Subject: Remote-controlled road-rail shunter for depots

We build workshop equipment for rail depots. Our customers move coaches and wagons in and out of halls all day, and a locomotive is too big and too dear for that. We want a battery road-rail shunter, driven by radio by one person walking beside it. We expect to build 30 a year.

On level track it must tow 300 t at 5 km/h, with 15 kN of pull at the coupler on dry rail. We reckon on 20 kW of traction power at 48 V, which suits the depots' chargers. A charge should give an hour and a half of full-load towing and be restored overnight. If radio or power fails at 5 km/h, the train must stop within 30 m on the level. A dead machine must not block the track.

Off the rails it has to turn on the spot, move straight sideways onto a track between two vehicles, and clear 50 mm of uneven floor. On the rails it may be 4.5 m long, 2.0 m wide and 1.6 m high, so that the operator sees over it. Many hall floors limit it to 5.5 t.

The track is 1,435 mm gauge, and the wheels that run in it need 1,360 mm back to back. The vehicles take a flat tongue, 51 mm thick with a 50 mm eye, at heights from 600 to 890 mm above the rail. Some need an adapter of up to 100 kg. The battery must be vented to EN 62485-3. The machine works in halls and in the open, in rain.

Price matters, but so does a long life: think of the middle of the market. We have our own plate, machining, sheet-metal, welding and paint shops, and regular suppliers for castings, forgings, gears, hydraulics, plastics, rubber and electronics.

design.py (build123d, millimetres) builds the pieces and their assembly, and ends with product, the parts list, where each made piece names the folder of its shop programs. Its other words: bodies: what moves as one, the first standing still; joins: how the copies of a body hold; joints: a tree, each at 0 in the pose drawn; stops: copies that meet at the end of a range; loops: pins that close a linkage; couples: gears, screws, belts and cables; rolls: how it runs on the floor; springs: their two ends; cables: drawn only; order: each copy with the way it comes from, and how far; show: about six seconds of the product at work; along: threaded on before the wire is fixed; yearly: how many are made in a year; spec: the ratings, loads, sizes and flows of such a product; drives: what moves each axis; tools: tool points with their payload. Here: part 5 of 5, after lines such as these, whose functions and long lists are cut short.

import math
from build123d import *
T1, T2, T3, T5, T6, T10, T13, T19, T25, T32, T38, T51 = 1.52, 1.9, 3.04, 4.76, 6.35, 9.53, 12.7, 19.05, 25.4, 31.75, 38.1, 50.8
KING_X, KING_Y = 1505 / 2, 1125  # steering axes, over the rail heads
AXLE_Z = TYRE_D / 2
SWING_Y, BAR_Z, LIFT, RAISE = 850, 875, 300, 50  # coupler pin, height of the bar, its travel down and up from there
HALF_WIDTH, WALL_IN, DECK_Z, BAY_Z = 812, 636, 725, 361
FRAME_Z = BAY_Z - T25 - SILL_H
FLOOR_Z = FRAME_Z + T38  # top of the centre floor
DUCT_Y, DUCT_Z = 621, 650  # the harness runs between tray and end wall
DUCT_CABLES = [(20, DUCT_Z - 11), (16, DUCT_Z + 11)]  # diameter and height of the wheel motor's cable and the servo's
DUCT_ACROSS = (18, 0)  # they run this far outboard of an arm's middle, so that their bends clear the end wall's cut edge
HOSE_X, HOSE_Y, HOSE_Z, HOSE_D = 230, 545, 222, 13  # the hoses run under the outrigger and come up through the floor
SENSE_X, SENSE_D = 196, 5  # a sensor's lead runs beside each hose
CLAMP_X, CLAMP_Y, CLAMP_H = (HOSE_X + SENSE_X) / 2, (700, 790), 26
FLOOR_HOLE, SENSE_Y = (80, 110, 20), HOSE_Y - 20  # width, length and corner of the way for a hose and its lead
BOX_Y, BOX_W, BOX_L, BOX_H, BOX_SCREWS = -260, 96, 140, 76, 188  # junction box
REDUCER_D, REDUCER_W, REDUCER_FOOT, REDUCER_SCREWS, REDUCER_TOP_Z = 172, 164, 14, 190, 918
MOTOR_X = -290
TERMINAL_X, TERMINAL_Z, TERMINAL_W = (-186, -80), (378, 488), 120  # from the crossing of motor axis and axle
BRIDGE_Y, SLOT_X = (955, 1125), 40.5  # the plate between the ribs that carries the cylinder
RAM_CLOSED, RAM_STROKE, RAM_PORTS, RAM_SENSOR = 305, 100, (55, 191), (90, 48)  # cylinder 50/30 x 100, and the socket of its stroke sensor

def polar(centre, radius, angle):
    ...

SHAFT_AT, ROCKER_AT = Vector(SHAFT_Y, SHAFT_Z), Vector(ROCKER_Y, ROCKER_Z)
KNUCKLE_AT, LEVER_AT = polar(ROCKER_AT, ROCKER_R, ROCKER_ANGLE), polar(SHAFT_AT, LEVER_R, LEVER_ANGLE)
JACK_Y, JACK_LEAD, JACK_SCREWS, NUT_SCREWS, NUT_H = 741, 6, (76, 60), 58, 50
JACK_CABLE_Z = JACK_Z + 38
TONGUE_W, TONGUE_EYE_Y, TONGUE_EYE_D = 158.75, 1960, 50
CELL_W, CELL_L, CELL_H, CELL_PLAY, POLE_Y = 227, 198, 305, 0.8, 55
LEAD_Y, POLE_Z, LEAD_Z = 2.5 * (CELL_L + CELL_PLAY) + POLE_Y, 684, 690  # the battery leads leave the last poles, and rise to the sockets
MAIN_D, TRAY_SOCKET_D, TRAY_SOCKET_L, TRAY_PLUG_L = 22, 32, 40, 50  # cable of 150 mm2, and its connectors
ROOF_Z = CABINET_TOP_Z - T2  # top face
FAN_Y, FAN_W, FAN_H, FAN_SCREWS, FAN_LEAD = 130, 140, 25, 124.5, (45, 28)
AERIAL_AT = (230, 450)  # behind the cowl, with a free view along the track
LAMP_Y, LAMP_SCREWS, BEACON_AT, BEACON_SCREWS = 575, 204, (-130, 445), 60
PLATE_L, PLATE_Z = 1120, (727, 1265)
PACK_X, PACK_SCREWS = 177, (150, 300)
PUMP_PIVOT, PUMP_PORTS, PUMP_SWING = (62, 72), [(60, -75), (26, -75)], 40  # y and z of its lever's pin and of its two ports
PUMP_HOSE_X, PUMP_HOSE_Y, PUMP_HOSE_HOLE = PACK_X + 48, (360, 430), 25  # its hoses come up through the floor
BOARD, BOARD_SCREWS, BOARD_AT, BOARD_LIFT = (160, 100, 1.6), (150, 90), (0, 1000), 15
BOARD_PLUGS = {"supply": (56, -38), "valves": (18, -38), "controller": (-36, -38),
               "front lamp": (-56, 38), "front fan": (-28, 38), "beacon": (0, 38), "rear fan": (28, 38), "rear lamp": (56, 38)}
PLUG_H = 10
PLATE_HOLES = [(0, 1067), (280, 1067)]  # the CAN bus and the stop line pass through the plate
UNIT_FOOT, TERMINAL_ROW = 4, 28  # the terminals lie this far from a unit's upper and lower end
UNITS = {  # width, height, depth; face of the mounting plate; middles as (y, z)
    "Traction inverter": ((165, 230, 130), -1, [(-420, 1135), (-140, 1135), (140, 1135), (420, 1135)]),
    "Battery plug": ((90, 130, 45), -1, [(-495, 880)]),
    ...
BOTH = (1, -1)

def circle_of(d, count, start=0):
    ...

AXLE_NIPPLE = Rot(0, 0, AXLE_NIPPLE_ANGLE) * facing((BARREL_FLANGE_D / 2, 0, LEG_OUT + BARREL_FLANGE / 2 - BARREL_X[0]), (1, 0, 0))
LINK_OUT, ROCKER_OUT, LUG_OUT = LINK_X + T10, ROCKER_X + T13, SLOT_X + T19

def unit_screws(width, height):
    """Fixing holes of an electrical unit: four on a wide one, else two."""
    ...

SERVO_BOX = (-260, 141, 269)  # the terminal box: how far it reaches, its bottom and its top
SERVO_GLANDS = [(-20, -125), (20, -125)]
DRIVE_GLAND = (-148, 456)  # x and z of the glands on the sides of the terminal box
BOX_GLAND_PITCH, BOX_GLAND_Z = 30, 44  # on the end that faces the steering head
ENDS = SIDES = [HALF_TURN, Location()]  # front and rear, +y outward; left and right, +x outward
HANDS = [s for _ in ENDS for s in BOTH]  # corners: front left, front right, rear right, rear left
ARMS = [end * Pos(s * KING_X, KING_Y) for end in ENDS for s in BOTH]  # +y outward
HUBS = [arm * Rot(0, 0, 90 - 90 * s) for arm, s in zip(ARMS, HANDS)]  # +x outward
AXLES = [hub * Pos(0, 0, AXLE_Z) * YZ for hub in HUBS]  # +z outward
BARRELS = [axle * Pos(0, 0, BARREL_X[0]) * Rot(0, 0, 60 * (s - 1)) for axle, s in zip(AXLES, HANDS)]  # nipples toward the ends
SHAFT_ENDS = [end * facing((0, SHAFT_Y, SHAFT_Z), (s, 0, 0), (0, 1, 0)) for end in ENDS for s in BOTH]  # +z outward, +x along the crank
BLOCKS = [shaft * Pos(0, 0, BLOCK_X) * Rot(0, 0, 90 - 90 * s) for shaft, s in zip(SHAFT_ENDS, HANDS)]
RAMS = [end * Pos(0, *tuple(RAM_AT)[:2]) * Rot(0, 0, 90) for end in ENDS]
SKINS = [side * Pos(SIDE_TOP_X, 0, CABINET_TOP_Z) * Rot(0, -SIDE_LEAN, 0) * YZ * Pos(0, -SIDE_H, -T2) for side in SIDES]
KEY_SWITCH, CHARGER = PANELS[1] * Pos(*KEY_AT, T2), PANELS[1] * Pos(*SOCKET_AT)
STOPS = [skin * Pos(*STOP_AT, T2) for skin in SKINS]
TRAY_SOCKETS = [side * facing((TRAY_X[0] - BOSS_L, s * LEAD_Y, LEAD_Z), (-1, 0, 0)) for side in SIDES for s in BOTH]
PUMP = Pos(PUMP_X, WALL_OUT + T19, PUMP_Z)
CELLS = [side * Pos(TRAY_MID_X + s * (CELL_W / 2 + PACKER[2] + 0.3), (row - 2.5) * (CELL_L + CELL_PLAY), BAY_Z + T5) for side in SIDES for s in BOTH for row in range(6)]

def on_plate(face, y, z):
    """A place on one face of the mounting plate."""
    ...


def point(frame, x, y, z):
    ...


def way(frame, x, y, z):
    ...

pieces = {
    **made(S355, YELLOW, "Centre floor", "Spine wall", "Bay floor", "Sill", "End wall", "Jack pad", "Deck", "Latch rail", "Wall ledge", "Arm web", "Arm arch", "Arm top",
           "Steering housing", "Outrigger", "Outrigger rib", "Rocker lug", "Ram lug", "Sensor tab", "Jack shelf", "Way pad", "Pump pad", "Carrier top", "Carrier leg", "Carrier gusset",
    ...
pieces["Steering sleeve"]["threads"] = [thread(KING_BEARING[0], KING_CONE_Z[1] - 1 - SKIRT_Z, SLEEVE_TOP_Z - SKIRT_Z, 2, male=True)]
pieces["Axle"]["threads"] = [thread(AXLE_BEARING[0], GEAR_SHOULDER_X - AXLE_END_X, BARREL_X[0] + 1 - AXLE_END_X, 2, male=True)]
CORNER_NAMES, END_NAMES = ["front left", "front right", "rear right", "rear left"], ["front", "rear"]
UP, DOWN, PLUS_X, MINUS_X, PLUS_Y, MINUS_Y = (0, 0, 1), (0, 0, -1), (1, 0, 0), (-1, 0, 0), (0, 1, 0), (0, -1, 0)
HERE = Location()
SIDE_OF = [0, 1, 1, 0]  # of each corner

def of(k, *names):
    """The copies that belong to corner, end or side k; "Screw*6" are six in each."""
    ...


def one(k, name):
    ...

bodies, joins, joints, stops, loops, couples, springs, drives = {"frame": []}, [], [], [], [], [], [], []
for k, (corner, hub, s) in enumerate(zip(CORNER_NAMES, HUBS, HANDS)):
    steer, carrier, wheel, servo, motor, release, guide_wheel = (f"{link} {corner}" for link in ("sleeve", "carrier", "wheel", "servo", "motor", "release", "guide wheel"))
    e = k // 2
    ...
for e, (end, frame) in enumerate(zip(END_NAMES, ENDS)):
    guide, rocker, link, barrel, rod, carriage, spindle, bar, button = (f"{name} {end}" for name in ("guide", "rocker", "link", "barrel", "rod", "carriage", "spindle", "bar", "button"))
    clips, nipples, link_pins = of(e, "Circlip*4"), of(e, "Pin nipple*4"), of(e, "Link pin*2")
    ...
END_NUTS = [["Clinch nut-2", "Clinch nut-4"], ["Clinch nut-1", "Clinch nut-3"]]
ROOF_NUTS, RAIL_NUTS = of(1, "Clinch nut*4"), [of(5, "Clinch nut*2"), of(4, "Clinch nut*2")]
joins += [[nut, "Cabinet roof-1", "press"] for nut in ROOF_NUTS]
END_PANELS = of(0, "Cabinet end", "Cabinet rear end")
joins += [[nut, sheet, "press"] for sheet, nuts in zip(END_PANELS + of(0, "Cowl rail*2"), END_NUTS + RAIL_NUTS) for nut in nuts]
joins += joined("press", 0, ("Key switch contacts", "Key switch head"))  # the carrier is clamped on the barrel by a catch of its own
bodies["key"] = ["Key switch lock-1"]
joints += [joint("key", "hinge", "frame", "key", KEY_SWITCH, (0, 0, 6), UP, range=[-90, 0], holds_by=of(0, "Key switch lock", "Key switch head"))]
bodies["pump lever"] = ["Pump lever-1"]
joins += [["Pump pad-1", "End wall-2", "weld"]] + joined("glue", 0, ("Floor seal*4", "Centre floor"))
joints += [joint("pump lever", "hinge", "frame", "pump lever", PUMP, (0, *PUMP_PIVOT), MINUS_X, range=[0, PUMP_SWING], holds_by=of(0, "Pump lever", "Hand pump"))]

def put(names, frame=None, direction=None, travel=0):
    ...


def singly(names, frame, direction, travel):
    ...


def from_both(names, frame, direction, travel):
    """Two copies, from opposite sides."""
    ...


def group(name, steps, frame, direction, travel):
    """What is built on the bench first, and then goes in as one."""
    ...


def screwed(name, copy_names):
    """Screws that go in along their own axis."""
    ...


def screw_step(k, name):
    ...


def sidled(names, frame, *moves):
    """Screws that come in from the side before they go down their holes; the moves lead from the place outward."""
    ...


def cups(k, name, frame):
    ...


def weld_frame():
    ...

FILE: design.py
def build_corner(k):
    """Each tight inner ring is pressed to its shoulder on the bench; the other one slides on last, and sets the pair."""
    hub, axle, tag = HUBS[k], AXLES[k], CORNER_NAMES[k]
    caps, cap_screws, seals = of(k, "Axle cap*2"), of(k, "Axle cap screw*2"), of(k, "Axle seal*2")
    (lower, upper), (inner, outer) = of(k, "Steering bearing cone*2"), of(k, "Axle bearing cone*2")
    sleeve = [put(of(k, "Steering sleeve")), *from_both(of(k, "Kingpin bush", "Kingpin top bush"), hub, DOWN, 70), put([lower], hub, UP, 155)]
    housing = [put(of(k, "Axle housing")), *cups(k, "Axle bearing", axle), put(of(k, "Axle nipple"), BARRELS[k] * AXLE_NIPPLE, UP, 10)]
    carrier = [
        put(of(k, "Carrier leg")), put(of(k, "Carrier top"), hub, UP, 30), put(of(k, "Carrier gusset*2"), hub, DOWN, 30), put(of(k, "Torque bush*4"), axle, UP, 45),
        put(of(k, "Kingpin"), hub, UP, 20), screw_step(k, "Kingpin screw*6"), put(of(k, "Disc spring stack"), hub, UP, 190),
        *group(f"sleeve {tag}", sleeve, hub, UP, 180), put(of(k, "Kingpin cap"), hub, UP, 30), screw_step(k, "Kingpin cap screw"), put(of(k, "Bearing spacer"), hub, UP, 125),
        *group(f"axle housing {tag}", housing, axle, UP, 45), screw_step(k, "Axle housing screw*6"),
        *group(f"axle {tag}", [put(of(k, "Axle")), put([outer], axle, UP, 90)], axle, UP, 370),
        put(of(k, "Axle shim"), axle, DOWN, 265), put([inner], axle, DOWN, 265), put(of(k, "Seal ring"), axle, DOWN, 245), put(seals[:1], axle, DOWN, 245),
        put(of(k, "Axle nut"), axle, DOWN, 230), put(of(k, "Gearbox key"), axle, PLUS_X, 15),
        put(of(k, "Hub key*2"), axle, UP, 60), put(seals[1:], axle, UP, 70), put(of(k, "Wheel hub"), axle, UP, 70),
        put(caps[:1], axle, UP, 15), screwed("Axle cap screw", cap_screws[:1]),
        put(of(k, "Gearbox case", "Gearbox output", "Motor stator", "Motor rotor", "Motor brake", "Brake lever", "Motor fan", "Motor encoder", "Motor cowl"), axle, DOWN, 230),
        screw_step(k, "Gearbox screw*4"), put(caps[1:], axle, DOWN, 15), screwed("Axle cap screw", cap_screws[1:])]
    wheel = [put(of(k, "Rim")), put(of(k, "Wheel disc"), axle, UP, 125), put(of(k, "Tyre", "Tyre band"), axle, UP, 235)]
    return [
        *cups(k, "Steering bearing", hub), put(of(k, "Steering seal"), hub, DOWN, 20), put(of(k, "Grease nipple"), hub, MINUS_X, 10),
        put(of(k, "Eye bolt"), hub, UP, 35), put(of(k, "Junction box"), hub, UP, 20), screw_step(k, "Junction box screw*2"),
        *group(f"corner {tag}", carrier, hub, DOWN, 170), put([upper], hub, UP, 85), put(of(k, "Steering nut"), hub, UP, 55), put(of(k, "Steering hub"), hub, UP, 20),
        put(of(k, "Reducer case", "Reducer output", "Reducer sun"), hub, UP, 80),
        *[sidled([name], ARMS[k] * place, (0, 0, 32), (30, 0, 0), (0, 0, 200)) for name, place in zip(of(k, "Reducer screw*8"), circle_of(0, 8, 22.5))],
        put(of(k, "Servo flange", "Servo stator", "Servo head", "Servo rotor", "Servo brake", "Servo encoder"), hub, UP, 35), put(of(k, "Servo screw*4"), hub, UP, 310),
        *group(f"wheel {tag}", wheel, axle, UP, 250), screw_step(k, "Wheel screw*8")]


def build_guide(e):
    end, tag, clips, nipples, link_pins = ENDS[e], END_NAMES[e], of(e, "Circlip*4"), of(e, "Pin nipple*4"), of(e, "Link pin*2")
    axle = [put(of(e, "Cross bar")), *from_both(of(e, "Journal*2"), end, PLUS_X, 35), put(of(e, "Guide lever"), end, (0, *tuple((LEVER_AT - SHAFT_AT).normalized())[:2]), 30),
            put(of(e, "Lever bush"), end, PLUS_X, 35)]
    wheels = []
    for k in (2 * e, 2 * e + 1):
        shaft, corner = SHAFT_ENDS[k], CORNER_NAMES[k]
        block = [put(of(k, "Bearing block")), put(of(k, "Shaft bearing outer ring", "Shaft bearing inner ring"), shaft, UP, 40), put(of(k, "Block nipple"), BLOCKS[k], PLUS_X, 10)]
        axle += [*group(f"block {corner}", block, shaft, UP, 140), put(of(k, "Crank key"), shaft, PLUS_X, 15),
                 *group(f"crank {corner}", [put(of(k, "Crank")), put(of(k, "Stub axle"), shaft, UP, 40)], shaft, UP, 45), put(of(k, "Crank cap"), shaft, UP, 10), screw_step(k, "Crank screw")]
        inner, outer = [put(list(two), shaft, direction, 40) for *two, direction in zip(of(k, "Guide bearing inner ring*2"), of(k, "Guide bearing outer ring*2"), (DOWN, UP))]
        wheels += [*group(f"guide wheel {corner}", [put(of(k, "Guide wheel")), inner, put(of(k, "Guide spacer"), shaft, UP, 75), outer], shaft, UP, 95), put(of(k, "Guide wheel nut"), shaft, UP, 30),
                   put(of(k, "Guide wheel cap"), shaft, UP, 30), screw_step(k, "Guide cap screw*4")]
    return [
        put(of(e, "Ram barrel", "Ram rod"), end, UP, 70), put(link_pins[1:], end, MINUS_X, 62), put(clips[1:2], end, PLUS_X, 8), put(of(e, "Banjo*2"), end, UP, 15),
        *group(f"guide axle {tag}", axle, end, DOWN, 120), put(of(e, "Block plate*2"), end, DOWN, 20), screw_step(e, "Block screw*4"), *wheels,
        *group(f"link {tag}", [put(of(e, "Link bridge")), *from_both(of(e, "Guide link*2"), end, PLUS_X, 20), *from_both(of(e, "Link bush*2"), end, PLUS_X, 15)], end, UP, 90),
        put(link_pins[:1], end, MINUS_X, 62), put(clips[:1], end, PLUS_X, 8),
        *group(f"rocker {tag}", [put(of(e, "Rocker spacer")), *from_both(of(e, "Rocker*2"), end, PLUS_X, 20), *from_both(of(e, "Rocker bush*2"), end, PLUS_X, 15)], end, DOWN, 170),
        put(of(e, "Rocker pin"), end, MINUS_X, 130), put(clips[3:], end, PLUS_X, 8),
        put(of(e, "Knuckle pin"), end, MINUS_X, 90), put(clips[2:3], end, PLUS_X, 8), put(of(e, "Guide switch"), end, PLUS_X, 25),
        sidled(nipples[:3], end, (-12, 0, 0), (0, 0, 160)), put(nipples[3:], end, MINUS_X, 10),
        put(of(e, "Hose clamp*4"), end, DOWN, 30), screw_step(e, "Clamp screw*4")]


def build_coupler(e):
    end, tag, strips, plates = ENDS[e], END_NAMES[e], of(e, "Wear strip*4"), of(e, "Clevis plate*2")
    carriage = [put(of(e, "Slide plate")), put(of(e, "Post side*2"), end, PLUS_Y, 30), put(of(e, "Post front"), end, PLUS_Y, 30), put(of(e, "Post top"), end, UP, 30),
                put(of(e, "Clevis cheek*2"), end, UP, 30), *singly(plates, end, UP, 200)]
    bar = [put(of(e, "Bar eye")), put(of(e, "Coupler bar"), end, PLUS_Y, 30), put(of(e, "Bar flange"), end, PLUS_Y, 30), put(of(e, "Rubber bush"), end, UP, 160)]
    return [
        put(of(e, "Wall grommet"), end, PLUS_Y, 30), put(of(e, "Jack case", "Jack spindle", "Jack nut"), end, UP, 30), screw_step(e, "Jack screw*4"), put(strips[::2], end, UP, 480),
        *group(f"carriage {tag}", carriage, end, UP, 400), screw_step(e, "Jack nut screw*4"),
        put(of(e, "Way spacer*2"), end, UP, 480), put(of(e, "Way dowel*4"), end, PLUS_Y, 55), put(of(e, "Side liner*2"), end, PLUS_Y, 35), put(strips[1::2], end, PLUS_Y, 30),
        put(of(e, "Way keeper*2"), end, UP, 480), screw_step(e, "Way screw*14"), put(of(e, "Way nipple*2"), end, PLUS_Y, 10),
        put(of(e, "Cylinder cover"), end, UP, 130), screw_step(e, "Cover screw*4"),
        *group(f"bar {tag}", bar, end, PLUS_Y, 245), put(of(e, "Swing pin"), end, UP, 200), put(of(e, "Swing pin screw"), end, UP, 22),
        *group(f"head {tag}", [put(of(e, "Head flange")), put(of(e, "Tongue"), end, PLUS_Y, 30)], end, PLUS_Y, 15),
        *[sidled(of(2 * e + side, "Coupling screw*2"), end, (0, -47, 0), (s * 80, 0, 0)) for side, s in enumerate(BOTH)]]


def build_battery(e):
    """The filled tray hangs on a crane by its four eyes, and is swung in just clear of the floor."""
    side, tag = SIDES[e], ("left", "right")[e]
    tray = [put(of(e, "Battery tray")), put(of(e, "Tray end*2"), side, UP, 360), put(of(e, "Tray lug*4"), side, UP, 360), put(of(e, "Socket boss*2"), side, MINUS_X, 20),
            put(of(e, "Tray socket*2"), side, MINUS_X, 25), *singly(of(e, "Cell*12", "Cell packer*6"), side, UP, 360)]
    return [put(of(e, "Duct seal*2"), side, PLUS_X, 35), *group(f"battery {tag}", tray, side, PLUS_X, 535), screw_step(e, "Tray screw*4"), put(of(e, "Tray plug*2"), side, MINUS_X, 35),
            *group(f"lid {tag}", [put(of(e, "Battery lid")), put(of(e, "Lid handle*2"), side, UP, 20)], side, UP, 30)]


def build_electrics():
    plate, first, feet = [put(["Mounting plate-1"]), put(of(0, "Plate grommet*2"), HERE, PLUS_X, 15)], 0, of(0, "Foot screw*6")
    for name, ((width, height, _), face, middles) in UNITS.items():
        count = len(middles) * len(unit_screws(width, height))
        plate += [put(of(0, f"{name}*{len(middles)}"), HERE, (face, 0, 0), 20), screwed("Unit screw", [f"Unit screw-{first + i + 1}" for i in range(count)])]
        first += count
    plate += [put(of(0, "Standoff*4"), HERE, PLUS_X, 10), put(["Interface board-1"], HERE, PLUS_X, 20), screw_step(0, "Board screw*4")]
    return [put(of(0, "Floor seal*4"), HERE, DOWN, 45), put(of(0, "Floor grommet*2"), HERE, UP, 45), put(of(0, "Hand pump", "Pump lever"), HERE, PLUS_Y, 30), put(of(0, "Pump screw*4"), HERE, PLUS_Y, 110),
            put(["Power pack-1"], HERE, UP, 460), screw_step(0, "Pack screw*4"), put(["Plate foot-1"], HERE, UP, 20), screwed("Foot screw", feet[::2]),
            *group("wired plate", plate, HERE, MINUS_X, 130), screwed("Foot screw", feet[1::2])]


def build_cabinet():
    steps = []
    cowl = [put(["Vent cowl-1"]), put(of(0, "Cowl rail*2"), HERE, DOWN, 50), put(sum(RAIL_NUTS, []), HERE, UP, 5), put(of(0, "Cowl end*2"), HERE, DOWN, 75),
            *from_both(of(0, "Air filter*2"), HERE, PLUS_X, 35)]
    roof = [put(["Cabinet roof-1"]), put(ROOF_NUTS, HERE, DOWN, 5), put(of(0, "Roof grommet*5"), HERE, DOWN, 8), *from_both(of(0, "Roof gasket*2"), HERE, MINUS_X, 10),
            put(["Aerial-1"], HERE, UP, 20), put(["Aerial nut-1"], HERE, DOWN, 20), put(of(0, "Fan gasket*2"), HERE, UP, 10), put(of(0, "Fan*2"), HERE, UP, 20),
            put(of(0, "Fan guard*2"), HERE, DOWN, 10), screw_step(0, "Fan screw*8"), put(of(1, "Fan guard*2"), HERE, UP, 10), screw_step(0, "Guard screw*8"), *group("cowl", cowl, HERE, UP, 40), screw_step(0, "Cowl screw*4"),
            *[put(of(e, "Light bar", "Light lens"), HERE, UP, 20) for e in range(2)], put(of(0, "Beacon base", "Beacon dome"), HERE, UP, 20), screw_step(0, "Lamp screw*6")]
    fittings = [put(of(0, "Key switch head", "Key switch lock"), KEY_SWITCH, UP, 20), put(of(0, "Key switch nut"), KEY_SWITCH, DOWN, 18),
                put(of(0, "Key switch contacts"), KEY_SWITCH, DOWN, 10), put(of(0, "Charging socket"), CHARGER, DOWN, 20), screw_step(0, "Socket screw*4")]
    for e, end in enumerate(END_NAMES):
        steps += [*group(f"cabinet {end}", [put([END_PANELS[e]]), put(END_NUTS[e], HERE, DOWN, 5), *fittings * e], HERE, UP, 30),
                  sidled(of(e, "Panel screw*3"), ENDS[e], (0, 0, 14), (0, -32, 0), (0, 0, 580))]
    steps += [*group("roof", roof, HERE, UP, 30), screw_step(0, "Roof screw*4")]
    for e, skin in enumerate(SKINS):
        side = [put(of(e, "Cabinet side")), put(of(e, "Latch*2"), skin, DOWN, 10), screw_step(e, "Latch screw*4"), put(of(e, "Stop body", "Stop head"), skin, UP, 20),
                put(of(e, "Stop nut"), skin, DOWN, 15), put(of(e, "Stop contacts"), skin, DOWN, 10)]
        steps += [{"group": f"cabinet side {e + 1}", "steps": side}, {"put": [f"@cabinet side {e + 1}"], "path": [[0, 0, 25], way(SIDES[e], 100, 0, 0)]}, screw_step(e, "Side screw*2")]
    return steps


order = [*weld_frame(), *[step for e in range(2) for step in build_guide(e) + build_coupler(e)], *[step for k in range(4) for step in build_corner(k)],
         *build_electrics(), *build_battery(0), *build_battery(1), *build_cabinet()]


# ---------------------------------------------------------------- cables

RED, BLUE, SIGNAL = "red rubber", "blue rubber", "grey rubber"


def cable(d, *corners, finish="black rubber", body="frame", riding=0):
    """A cable through the corners, bent to 3.3 diameters at each. The first corners, as many as are riding, move with that body."""
    corners = [Vector(*corner) for corner in corners]
    ways = [(b - a).normalized() for a, b in zip(corners, corners[1:])]
    through = [(0, corners[0], ways[0])]
    for k, (corner, come, go) in enumerate(zip(corners[1:], ways, ways[1:]), 1):
        radius, half = 3.3 * d, math.radians(come.get_angle(go)) / 2
        cut, bulge = radius * math.tan(half), radius / math.cos(half) - radius
        through += [(k, corner - come * cut, come), (k, corner + (go - come).normalized() * bulge, (come + go).normalized()), (k, corner + go * cut, go)]
    through += [(len(ways), corners[-1], ways[-1])]
    return {"d": d, "finish": finish, "through": [[body if k < riding else "frame", [round(v, 2) for v in at], [round(v, 4) for v in heading]] for k, at, heading in through]}


def terminal(name, k, dy, row):
    """A terminal in the upper (1) or lower (-1) row of a unit, or at its back (0)."""
    (_, height, depth), face, middles = UNITS[name]
    return face * (T10 / 2 + (depth - 1) * abs(row)), middles[k][0] + dy, middles[k][1] + row * (height / 2 - TERMINAL_ROW)


def plug(name):
    return point(on_plate(1, *BOARD_AT), *BOARD_PLUGS[name], BOARD_LIFT + BOARD[2] + PLUG_H)


def lead_out(start, x):
    """Square off a terminal, to the layer at that x."""
    return start, (x, *start[1:])


def jumper(d, start, end, x, *bends, **words):
    """From terminal to terminal in the layer at that x, round bends given as (y, z)."""
    return cable(d, *lead_out(start, x), *[(x, *bend) for bend in bends], *lead_out(end, x)[::-1], **words)


def pole(side, column, row, s):
    return Vector(point(CELLS[12 * side + 6 * column + row], 0, s * POLE_Y, POLE_Z - BAY_Z - T5))


def battery_cables():
    """The cells of a tray lie in series, in a zigzag from the inner cell of the first row to the inner cell of the last, and end at its two sockets."""
    def off(post, toward):
        return post + (toward - post).normalized() * 15

    chain = [(column, row) for row in range(6) for column in (1, 0)[::(-1) ** row]]
    links = [(pole(side, *a, 1), pole(side, *b, -1)) for side in range(2) for a, b in zip(chain, chain[1:])]
    posts = [pole(side, 1, row, s) for side in range(2) for row, s in ((5, 1), (0, -1))]
    studs, tails = ([Vector(point(socket, 0, 0, z)) for socket in TRAY_SOCKETS] for z in (-20, TRAY_SOCKET_L + TRAY_PLUG_L))
    leads = [(tails[0], 18, -150, RED), (tails[3], -18, -125, BLUE)]
    return [*[cable(MAIN_D, off(a, b), off(b, a)) for a, b in links], *[cable(MAIN_D, off(post, stud), stud) for post, stud in zip(posts, studs)],
            cable(MAIN_D, tails[1], *[(s * x, LEAD_Y, LEAD_Z - dip) for s in (-1, 1) for x, dip in ((110, 110), (170, 0))[::s]], tails[2]),  # it dips under the harness
            *[cable(MAIN_D, tail, (x, -LEAD_Y, LEAD_Z), *lead_out(terminal("Battery plug", 0, dy, -1), x)[::-1], finish=finish) for tail, dy, x, finish in leads]]


def corner_cables(k):
    """From the drives through the duct and the hollow arm to the junction box, and on to the two motors."""
    s, arm, near = HANDS[k], ARMS[k], 1 if SIDE_OF[k] else -1
    far = 1 if k > 1 else -1

    def on_arm(x, y, z):
        return point(arm, s * x, y, z)

    def duct(x, z, across):
        turn = (x, far * DUCT_Y, z) if near * x > 0 else (near * 150, far * DUCT_Y, z)
        return turn, (near * (KING_X + across), far * DUCT_Y, z), on_arm(across, BOX_Y, z), on_arm(across, BOX_Y, DECK_Z + 40)

    def drop(d, z, start, x, across):
        return cable(d, *lead_out(start, x), (x, start[1], z), *duct(x, z, across))

    gland_y, gland_z, wrap_z, box_z = BOX_Y + BOX_L / 2 + 14, DECK_Z + BOX_GLAND_Z, AXLE_Z + 620, AXLE_Z + DRIVE_GLAND[1]
    wrap = [polar((MOTOR_X, 0), 111 / math.cos(math.radians(22.5)), -22.5 - 45 * i) for i in range(4)]  # tied round the cowl, under the canopy
    box_x, servo_z = MOTOR_X + DRIVE_GLAND[0], REDUCER_TOP_Z + SERVO_BOX[1] - 18
    motor_lead = [(box_x, TERMINAL_W / 2 + 24, box_z), (box_x, 182, box_z), (box_x + 15, 130, wrap_z - 20), *[(p.X, p.Y, wrap_z) for p in wrap[::-1]], (-145, 48, wrap_z),
                  (-142, 48, 630), (-138, -87, 630), (-128, -87, gland_z), (-BOX_GLAND_PITCH, gland_y + 46, gland_z), (-BOX_GLAND_PITCH, gland_y, gland_z)]
    servo_leads = [(d, [(x, gland_y, z), (x, y, z), (end, y, servo_z - 60), (end, y, servo_z)])
                   for d, x, z, (end, y) in zip((9, 12), (0, BOX_GLAND_PITCH), (gland_z + 8, gland_z), SERVO_GLANDS)]
    return [drop(*DUCT_CABLES[0], terminal("Traction inverter", k, far * 50, -1), -225 if near < 0 else -268, DUCT_ACROSS[0]),
            drop(*DUCT_CABLES[1], terminal("Steering drive", k, far * 18, -1), 215, DUCT_ACROSS[1]),
            cable(20, *[on_arm(*corner) for corner in motor_lead], body=f"carrier {CORNER_NAMES[k]}", riding=7),
            *[cable(d, *[on_arm(*corner) for corner in corners]) for d, corners in servo_leads]]


def end_cables(e):
    """Hoses, jack, guide switch, stroke sensor and lamp of one end."""
    end, far, tag, hoses = ENDS[e], 2 * e - 1, END_NAMES[e], []

    def below(s, inside, x, y):
        """Down past the bridge, then outward, away from the carriage, and through the clamps."""
        return [point(end, s * a, b, c) for a, b, c in ((inside, BRIDGE_Y[0] - 65, HOSE_Z), (x, CLAMP_Y[1] + 35, HOSE_Z), (x, y, HOSE_Z))]

    def sense(s, *start, **words):
        x, socket = 262 - 7 * (1 - s), terminal("Controller", 0, far * (74 - 6 * s), -1)
        return cable(SENSE_D, *start, *below(s, 140, SENSE_X, SENSE_Y), point(end, s * SENSE_X, SENSE_Y, 560), (x, far * 300, 560), (x, far * 300, socket[2]),
                     *lead_out(socket, x)[::-1], finish=SIGNAL, **words)

    for port, s in zip(RAM_PORTS, BOTH):
        banjo, x, z = RAMS[e] * Pos(port, 0, 50) * Rot(0, 0, 180 + s * 25), s * far * HOSE_X, 385 - s * far * 30
        hoses += [cable(HOSE_D, point(banjo, 28, 0, 0), point(banjo, 70, 0, 0), point(end, s * 166, BRIDGE_Y[0] + 25, 340), *below(s, 166, HOSE_X, HOSE_Y),
                        (x, far * HOSE_Y, z), (55, far * 320, z), (55, far * 30, z), (PACK_X - 60, far * 30, z), body=f"barrel {tag}", riding=2)]
    lift, lamp, jack_z = terminal("Lift drive", e, far * 18, -1), plug(f"{tag} lamp"), JACK_CABLE_Z
    switch = [point(end, x, KNUCKLE_AT.X, KNUCKLE_AT.Y) for x in (ROCKER_OUT + 53, 130)] + [point(end, 130, BRIDGE_Y[0] + 25, KNUCKLE_AT.Y)]
    stroke = [point(RAMS[e], RAM_SENSOR[0], 0, RAM_SENSOR[1] + up) for up in (0, 45)] + [point(end, -130, BRIDGE_Y[0] + 45, 385)]
    return [*hoses, sense(1, *switch), sense(-1, *stroke, body=f"barrel {tag}", riding=2),
            cable(10, *lead_out(lift, 105), (105, lift[1], 600), (0, far * 590, 420), (0, far * 590, jack_z), (0, far * (JACK_Y - 40), jack_z)),
            cable(5, *lead_out(lamp, 190), (190, lamp[1], 1255), (190, far * LAMP_Y, 1255), (0, far * LAMP_Y, 1255), (0, far * LAMP_Y, ROOF_Z + 50))]


def pump_hoses():
    """Suction and pressure hose of the hand pump: under the end wall, and up through the floor to the manifold."""
    hoses = []
    for at, low, y, z in zip(PUMP_PORTS, (FRAME_Z - 62, FRAME_Z - 45), PUMP_HOSE_Y, (FLOOR_Z + 47, FLOOR_Z + 180)):
        port = point(PUMP, 0, *at)
        hoses += [cable(HOSE_D, port, (*port[:2], low), (PUMP_HOSE_X, y, low), (PUMP_HOSE_X, y, z), (PUMP_HOSE_X, 60, z))]
    return hoses


def power_cables():
    def bus(dy, row):
        return terminal("Bus bar block", 0, dy, row)

    pack = bus(0, 0)
    cables = [jumper(MAIN_D, terminal("Battery plug", 0, 18, 1), terminal("Main fuse", 0, 0, 1), -124, finish=RED),
              jumper(MAIN_D, terminal("Main fuse", 0, 10, -1), terminal("Main contactor", 0, 25, 1), -158, finish=RED),
              jumper(MAIN_D, terminal("Main contactor", 0, -25, -1), terminal("Main contactor", 1, 25, 1), -184, finish=RED),
              jumper(MAIN_D, terminal("Main contactor", 1, -25, -1), bus(-70, -1), -210, finish=RED),
              jumper(MAIN_D, terminal("Battery plug", 0, -18, 1), bus(-130, 1), -292, finish=BLUE),
              jumper(14, terminal("Main fuse", 0, -14, -1), bus(-20, -1), -185, (-344, 745), (55, 745), finish=RED),
              cable(20, *lead_out(bus(40, -1), -205), (-205, 340, 860), point(CHARGER, 0, 0, -180), point(CHARGER, 0, 0, -60)),
              jumper(7, bus(135, 1), terminal("Traction inverter", 2, 0, -1), -160),  # brake supply
              *[jumper(7, terminal("Traction inverter", k, 70, -1), terminal("Traction inverter", k + 1, -70, -1), -160) for k in range(3)],
              jumper(10, bus(120, -1), terminal("Converter", 0, 0, -1), -170),
              cable(12, *lead_out(pack, 130), (130, pack[1], 660), (PACK_X, 170, 660), (PACK_X, 170, FLOOR_Z + 175))]
    for k, (dy, x) in enumerate(zip((-85, -55, 30, 110), (-235, -202, -202, -235))):
        far = 1 if k > 1 else -1
        cables += [jumper(20, bus(dy, 1), terminal("Traction inverter", k, -far * 50, -1), x),
                   jumper(10, bus(far * (50 + 25 * SIDE_OF[k]), 0), terminal("Steering drive", k, -far * 18, -1), 165 - 15 * SIDE_OF[k])]
    return cables + [jumper(8, bus(far * 105, 0), terminal("Lift drive", e, -far * 18, -1), 90) for e, far in enumerate((-1, 1))]


def control_cables():
    def controller(dy, row):
        return terminal("Controller", 0, dy, row)

    def relay(dy, row):
        return terminal("Safety relay", 0, dy, row)

    def signal(start, end, x, *bends):
        return jumper(6, start, end, x, *bends, finish=SIGNAL)

    valves, beacon, over = plug("valves"), plug("beacon"), PLATE_Z[1] + 6
    pump, radio = controller(45, -1), terminal("Radio receiver", 0, -30, 1)
    cables = [jumper(8, terminal("Converter", 0, 0, 0), plug("supply"), 60, finish=RED),
              jumper(10, plug("controller"), controller(-36, -1), 105, finish=SIGNAL),
              cable(8, *lead_out(valves, 200), (200, valves[1], 690), (PACK_X - 30, -35, 620), (PACK_X - 30, -35, FLOOR_Z + 260), finish=SIGNAL),
              cable(8, *lead_out(pump, 250), (250, pump[1], 690), (PACK_X - 30, 35, 620), (PACK_X - 30, 35, FLOOR_Z + 260), finish=SIGNAL),
              cable(5, *lead_out(radio, AERIAL_AT[0]), (*AERIAL_AT, radio[2]), (*AERIAL_AT, ROOF_Z - 16)),
              signal(controller(-50, 1), terminal("Radio receiver", 0, 30, 1), 160), signal(controller(50, 1), relay(-8, 1), 160),
              signal(terminal("Radio receiver", 0, 0, -1), relay(-8, -1), 140, (-170, 1150), (162, 1150)),
              *[signal(relay(8 * k, -1), coil, x, (220 + 8 * k, 930), (coil[1], 930)) for k, x in enumerate((224, 238)) for coil in [terminal("Main contactor", k, 0, 0)]],
              cable(5, *lead_out(beacon, 205), (205, beacon[1], over), (*BEACON_AT, over), (*BEACON_AT, ROOF_Z + 10))]
    for tag, far in zip(END_NAMES, (-1, 1)):
        fan, hole = plug(f"{tag} fan"), (FAN_LEAD[0], far * FAN_LEAD[1])
        cables += [cable(5, *lead_out(fan, 175), (175, fan[1], 1262), (*hole, 1262), (*hole, ROOF_Z + 20), (hole[0], far * (FAN_Y - FAN_W / 2), ROOF_Z + 20))]
    for e, (inner, outer, far) in enumerate(((0, 1, -1), (3, 2, 1))):  # the bus runs from drive to drive
        cables += [signal(controller(far * 80, 1), terminal("Steering drive", inner, -far * 18, 1), 140, (far * 110, 1240), (far * 320, 1240)),
                   signal(terminal("Steering drive", inner, far * 18, 1), terminal("Steering drive", outer, -far * 18, 1), 140),
                   signal(terminal("Steering drive", outer, far * 18, 1), terminal("Lift drive", e, far * 18, 1), 140, (far * 540, 1150), (far * 540, 1000))]
    for hole, start, first, dy, x in zip(PLATE_HOLES, (controller(14, -1), relay(14, -1)), (1, 3), (45, 68), (-175, -158)):  # CAN bus, and stop line
        cables += [signal(terminal("Traction inverter", k, dy, 1), terminal("Traction inverter", k + 1, -dy, 1), x) for k in range(3)]
        cables += [cable(6, *lead_out(start, 150), (150, *hole), (-190, *hole), *lead_out(terminal("Traction inverter", first, 0, 1), -190)[::-1], finish=SIGNAL)]
    key, pilot = ([point(frame, x, y, z - back) for back in (30, 0)] for frame, x, y, z in ((KEY_SWITCH, 0, 15, -45), (CHARGER, -28, 12, -60)))
    cables += [cable(5, *lead_out(terminal("Converter", 0, 30, 1), -100), *key, finish=SIGNAL),
               cable(5, point(KEY_SWITCH, 0, -15, -45), point(KEY_SWITCH, 0, -15, -90), *pilot, finish=SIGNAL)]
    block, (x, y, _) = point(CHARGER, 28, 12, -60), point(CHARGER, 28, 12, -100)
    cables += [cable(5, block, (x, y, block[2]), (x, y, over + 7), (170, y, over + 7), *lead_out(relay(14, 1), 170)[::-1], finish=SIGNAL)]
    loop = ((-400, 1165), (-400, 880), (-455, 880), (-455, 1125))  # half a metre of slack lets the side be taken off
    stop = [[*[point(side, 285, *bend) for bend in loop], point(button, 0, -45, -80), point(button, 0, 0, -80), point(button, 0, 0, -47)] for side, button in zip(SIDES, STOPS)]
    return cables + [cable(5, *lead_out(relay(8, 1), 225), (225, 228, 1165), (225, -300, 1165), *stop[1], finish=SIGNAL),
                     cable(5, *lead_out(relay(0, 1), 150), (150, 300, over + 7), (-200, 300, over + 7), *stop[0], finish=SIGNAL)]

# Rails
#   48 V, 700 Ah: 24 cells in series, four tray connectors and the battery plug of 640 A, 630 A fuse, two 800 A contactors in series, bus bar block;
#     150 mm2 silicone cable. 490 A at the full 20 kW; each inverter is held to 130 A from the battery, so 570 A at most with pump and converter.
#     On the rail the steering only trims, by 3 degrees at most.
#   48 V for the wheel brakes, behind both contactors: a 10 A branch fuse in the block, 2 x 1.5 mm2 from inverter to inverter; four coils of 40 W take 3.3 A.
#     The steering servos' brakes are fed from 48 V too, by their drives.
#   48 V ahead of the contactors: 50 mm2 from the main fuse to the block's third bar, which feeds the converter at 7 A and the charging socket at 125 A, 2 x 25 mm2.
#   24 V, 12 A: the converter, switched on by the key switch or by the charging socket's pilot contact, so that the fans run on charge;
#     2 x 2.5 mm2 to the interface board, fused there at 10 A. Each header has its own coding keys. Both poles are kept off the frame.
#     No brake hangs on it. Controller and stop circuit 2 A, lamps 3, two valves 1.6, pump contactor 0.8, fans 0.6, beacon 0.2 and horn 0.2 make 8.4 A at most.
# Drives
#   Wheel motor, 118 A rated, 135 A peak, with its brake and encoder: traction inverter 200 A, fed by 2 x 25 mm2; a hybrid silicone cable of 3 x 16 mm2,
#     brake pair and encoder pairs to the junction box, and the same in a loop, plugged in there, to the motor's terminal box.
#   Steering servo, 19 A rated, 45 A peak, with its brake and encoder: steering drive 50 A, fed by 2 x 4 mm2; a hybrid cable of 3 x 4 mm2 to the
#     junction box, and from there one plugged lead for motor and brake and one for the encoder.
#   Screw jack, 13 A rated, 20 A peak, with its encoder and limit switches: lift drive 30 A; one hybrid cable through the end wall.
#   Power pack, 32 A: its own contactor, fed by 2 x 6 mm2 from the bus bar block; two hoses to each cylinder.
# Interface board, switched by the controller: four valve coils 0.8 A, two lamps 1.5 A, the beacon 0.2 A, its horn 0.2 A, two fans 0.3 A; it also feeds controller,
#   radio and stop circuit with 2 A. The fans blow inward, which keeps battery gas out and carries the inverters' 800 W out of the louvres, 13 K warmer.
#   Their 185 m3/h rise behind the cowl's skirt at 1.4 m/s, too slowly to carry raindrops, and pass 210 cm2 of filter mat.
# Controller: one lead to the power pack for the coil of the pump's contactor, 0.8 A, and the two pressure switches; one to each guide switch (up);
#   one to each stroke sensor, which tells floor (40), rail (45 to 85) and no rail. It tows only with both axles on the rail and under pressure,
#   and then at 5 km/h at most. The radio, whose aerial stands on the roof, and all drives hang on its CAN bus.
#   It sounds the horn for 2 s before each start, and only then lets the drives move.
#   From its yaw-rate sensor and the wheel encoders it knows the track's curve, and steers each tyre along its rail: 2.6 degrees at a radius of 25 m.
# Stop circuit: both buttons, the radio's stop relays and the charging socket's pilot contact open the safety relay.
#   The stop relays are open whenever the transmitter's enabling switch isn't held. The motors brake into the battery
#   on a ramp that the relay watches. At standstill, or at once if the ramp isn't kept, it drops both contactors, each on its own lead with its mirror
#   contact read back, and opens the stop line: two signal channels for safe torque off and the safe brake outputs, from inverter to inverter.
#   If the spring brakes have to stop 300 t from 5 km/h alone, each takes 49 kJ in 16 m with 6 kN of train drag, 74 kJ with none,
#   and 98 kJ with 3 kN on a fall of 0.2%, of the 120 kJ that it bears.
# Recovery without power: the hand pump raises both guide axles through the shuttle valves (13 strokes; its pressure opens the lock valves),
#   and a lever on each motor latches its brake off. Each lever's switch, read through the motor's cable, bars driving until it is put back.
# The six hydraulic hoses are listed among the cables, and each cable of several cores is drawn as one
cables = [*battery_cables(), *power_cables(), *control_cables(), *pump_hoses(), *[c for k in range(4) for c in corner_cables(k)], *[c for e in range(2) for c in end_cables(e)]]


def steered(angle):
    return {f"steer {corner}": angle for corner in CORNER_NAMES}


SPIN = -round(math.degrees(math.atan2(KING_Y, KING_X)), 1)  # every axle points to the middle
ON_FLOOR = 39  # stroke at which the guide flanges come down to the floor; the rest is for the rail

product = {
    "name": "Battery road-rail shunter, 300 t",
    "yearly": 30,
    "pieces": pieces,
    "bodies": bodies,
    "joins": joins,
    "joints": joints,
    "stops": stops,
    "loops": loops,
    "couples": couples,
    "springs": springs,
    "drives": drives,
    "cables": cables,
    "order": order,
    "rolls": {"along": MINUS_Y, "wheels": [[f"wheel {corner}", one(k, "Tyre")] for k, corner in enumerate(CORNER_NAMES)]},
    "tools": [{"on": one(e, "Tongue"), "at": point(end, 0, TONGUE_EYE_Y, BAR_Z), "payload_kg": 100} for e, end in enumerate(ENDS)],  # a coupler adapter, of estimated mass
    "show": [
        {"move": steered(SPIN), "seconds": 1},
        {"move": steered(90), "seconds": 1.5},
        {"move": steered(0), "seconds": 1},
        {"move": {"ram front": ON_FLOOR, "ram rear": ON_FLOOR, "lift front": -215, "lift rear": -215}, "seconds": 1.2},
        {"light": True, "move": {"roll": 900}, "seconds": 1.5},
        {"move": {"roll": 0, "swing front": 8}, "seconds": 1.5},
        {"move": {"ram front": 0, "ram rear": 0, "lift front": 0, "lift rear": 0, "swing front": 0}, "seconds": 1},
    ],
    "spec": {
        "grams": 5000000,
        "volts": 48, "watts": 20000, "size": [4080, 1734, 1453],
        "loads": [{"on": one(e, "Tongue"), "newtons": 15000, "way": way(end, *PLUS_Y), "at": point(end, 0, TONGUE_EYE_Y, BAR_Z)} for e, end in enumerate(ENDS)],  # drawbar pull for 300 t
    },
}
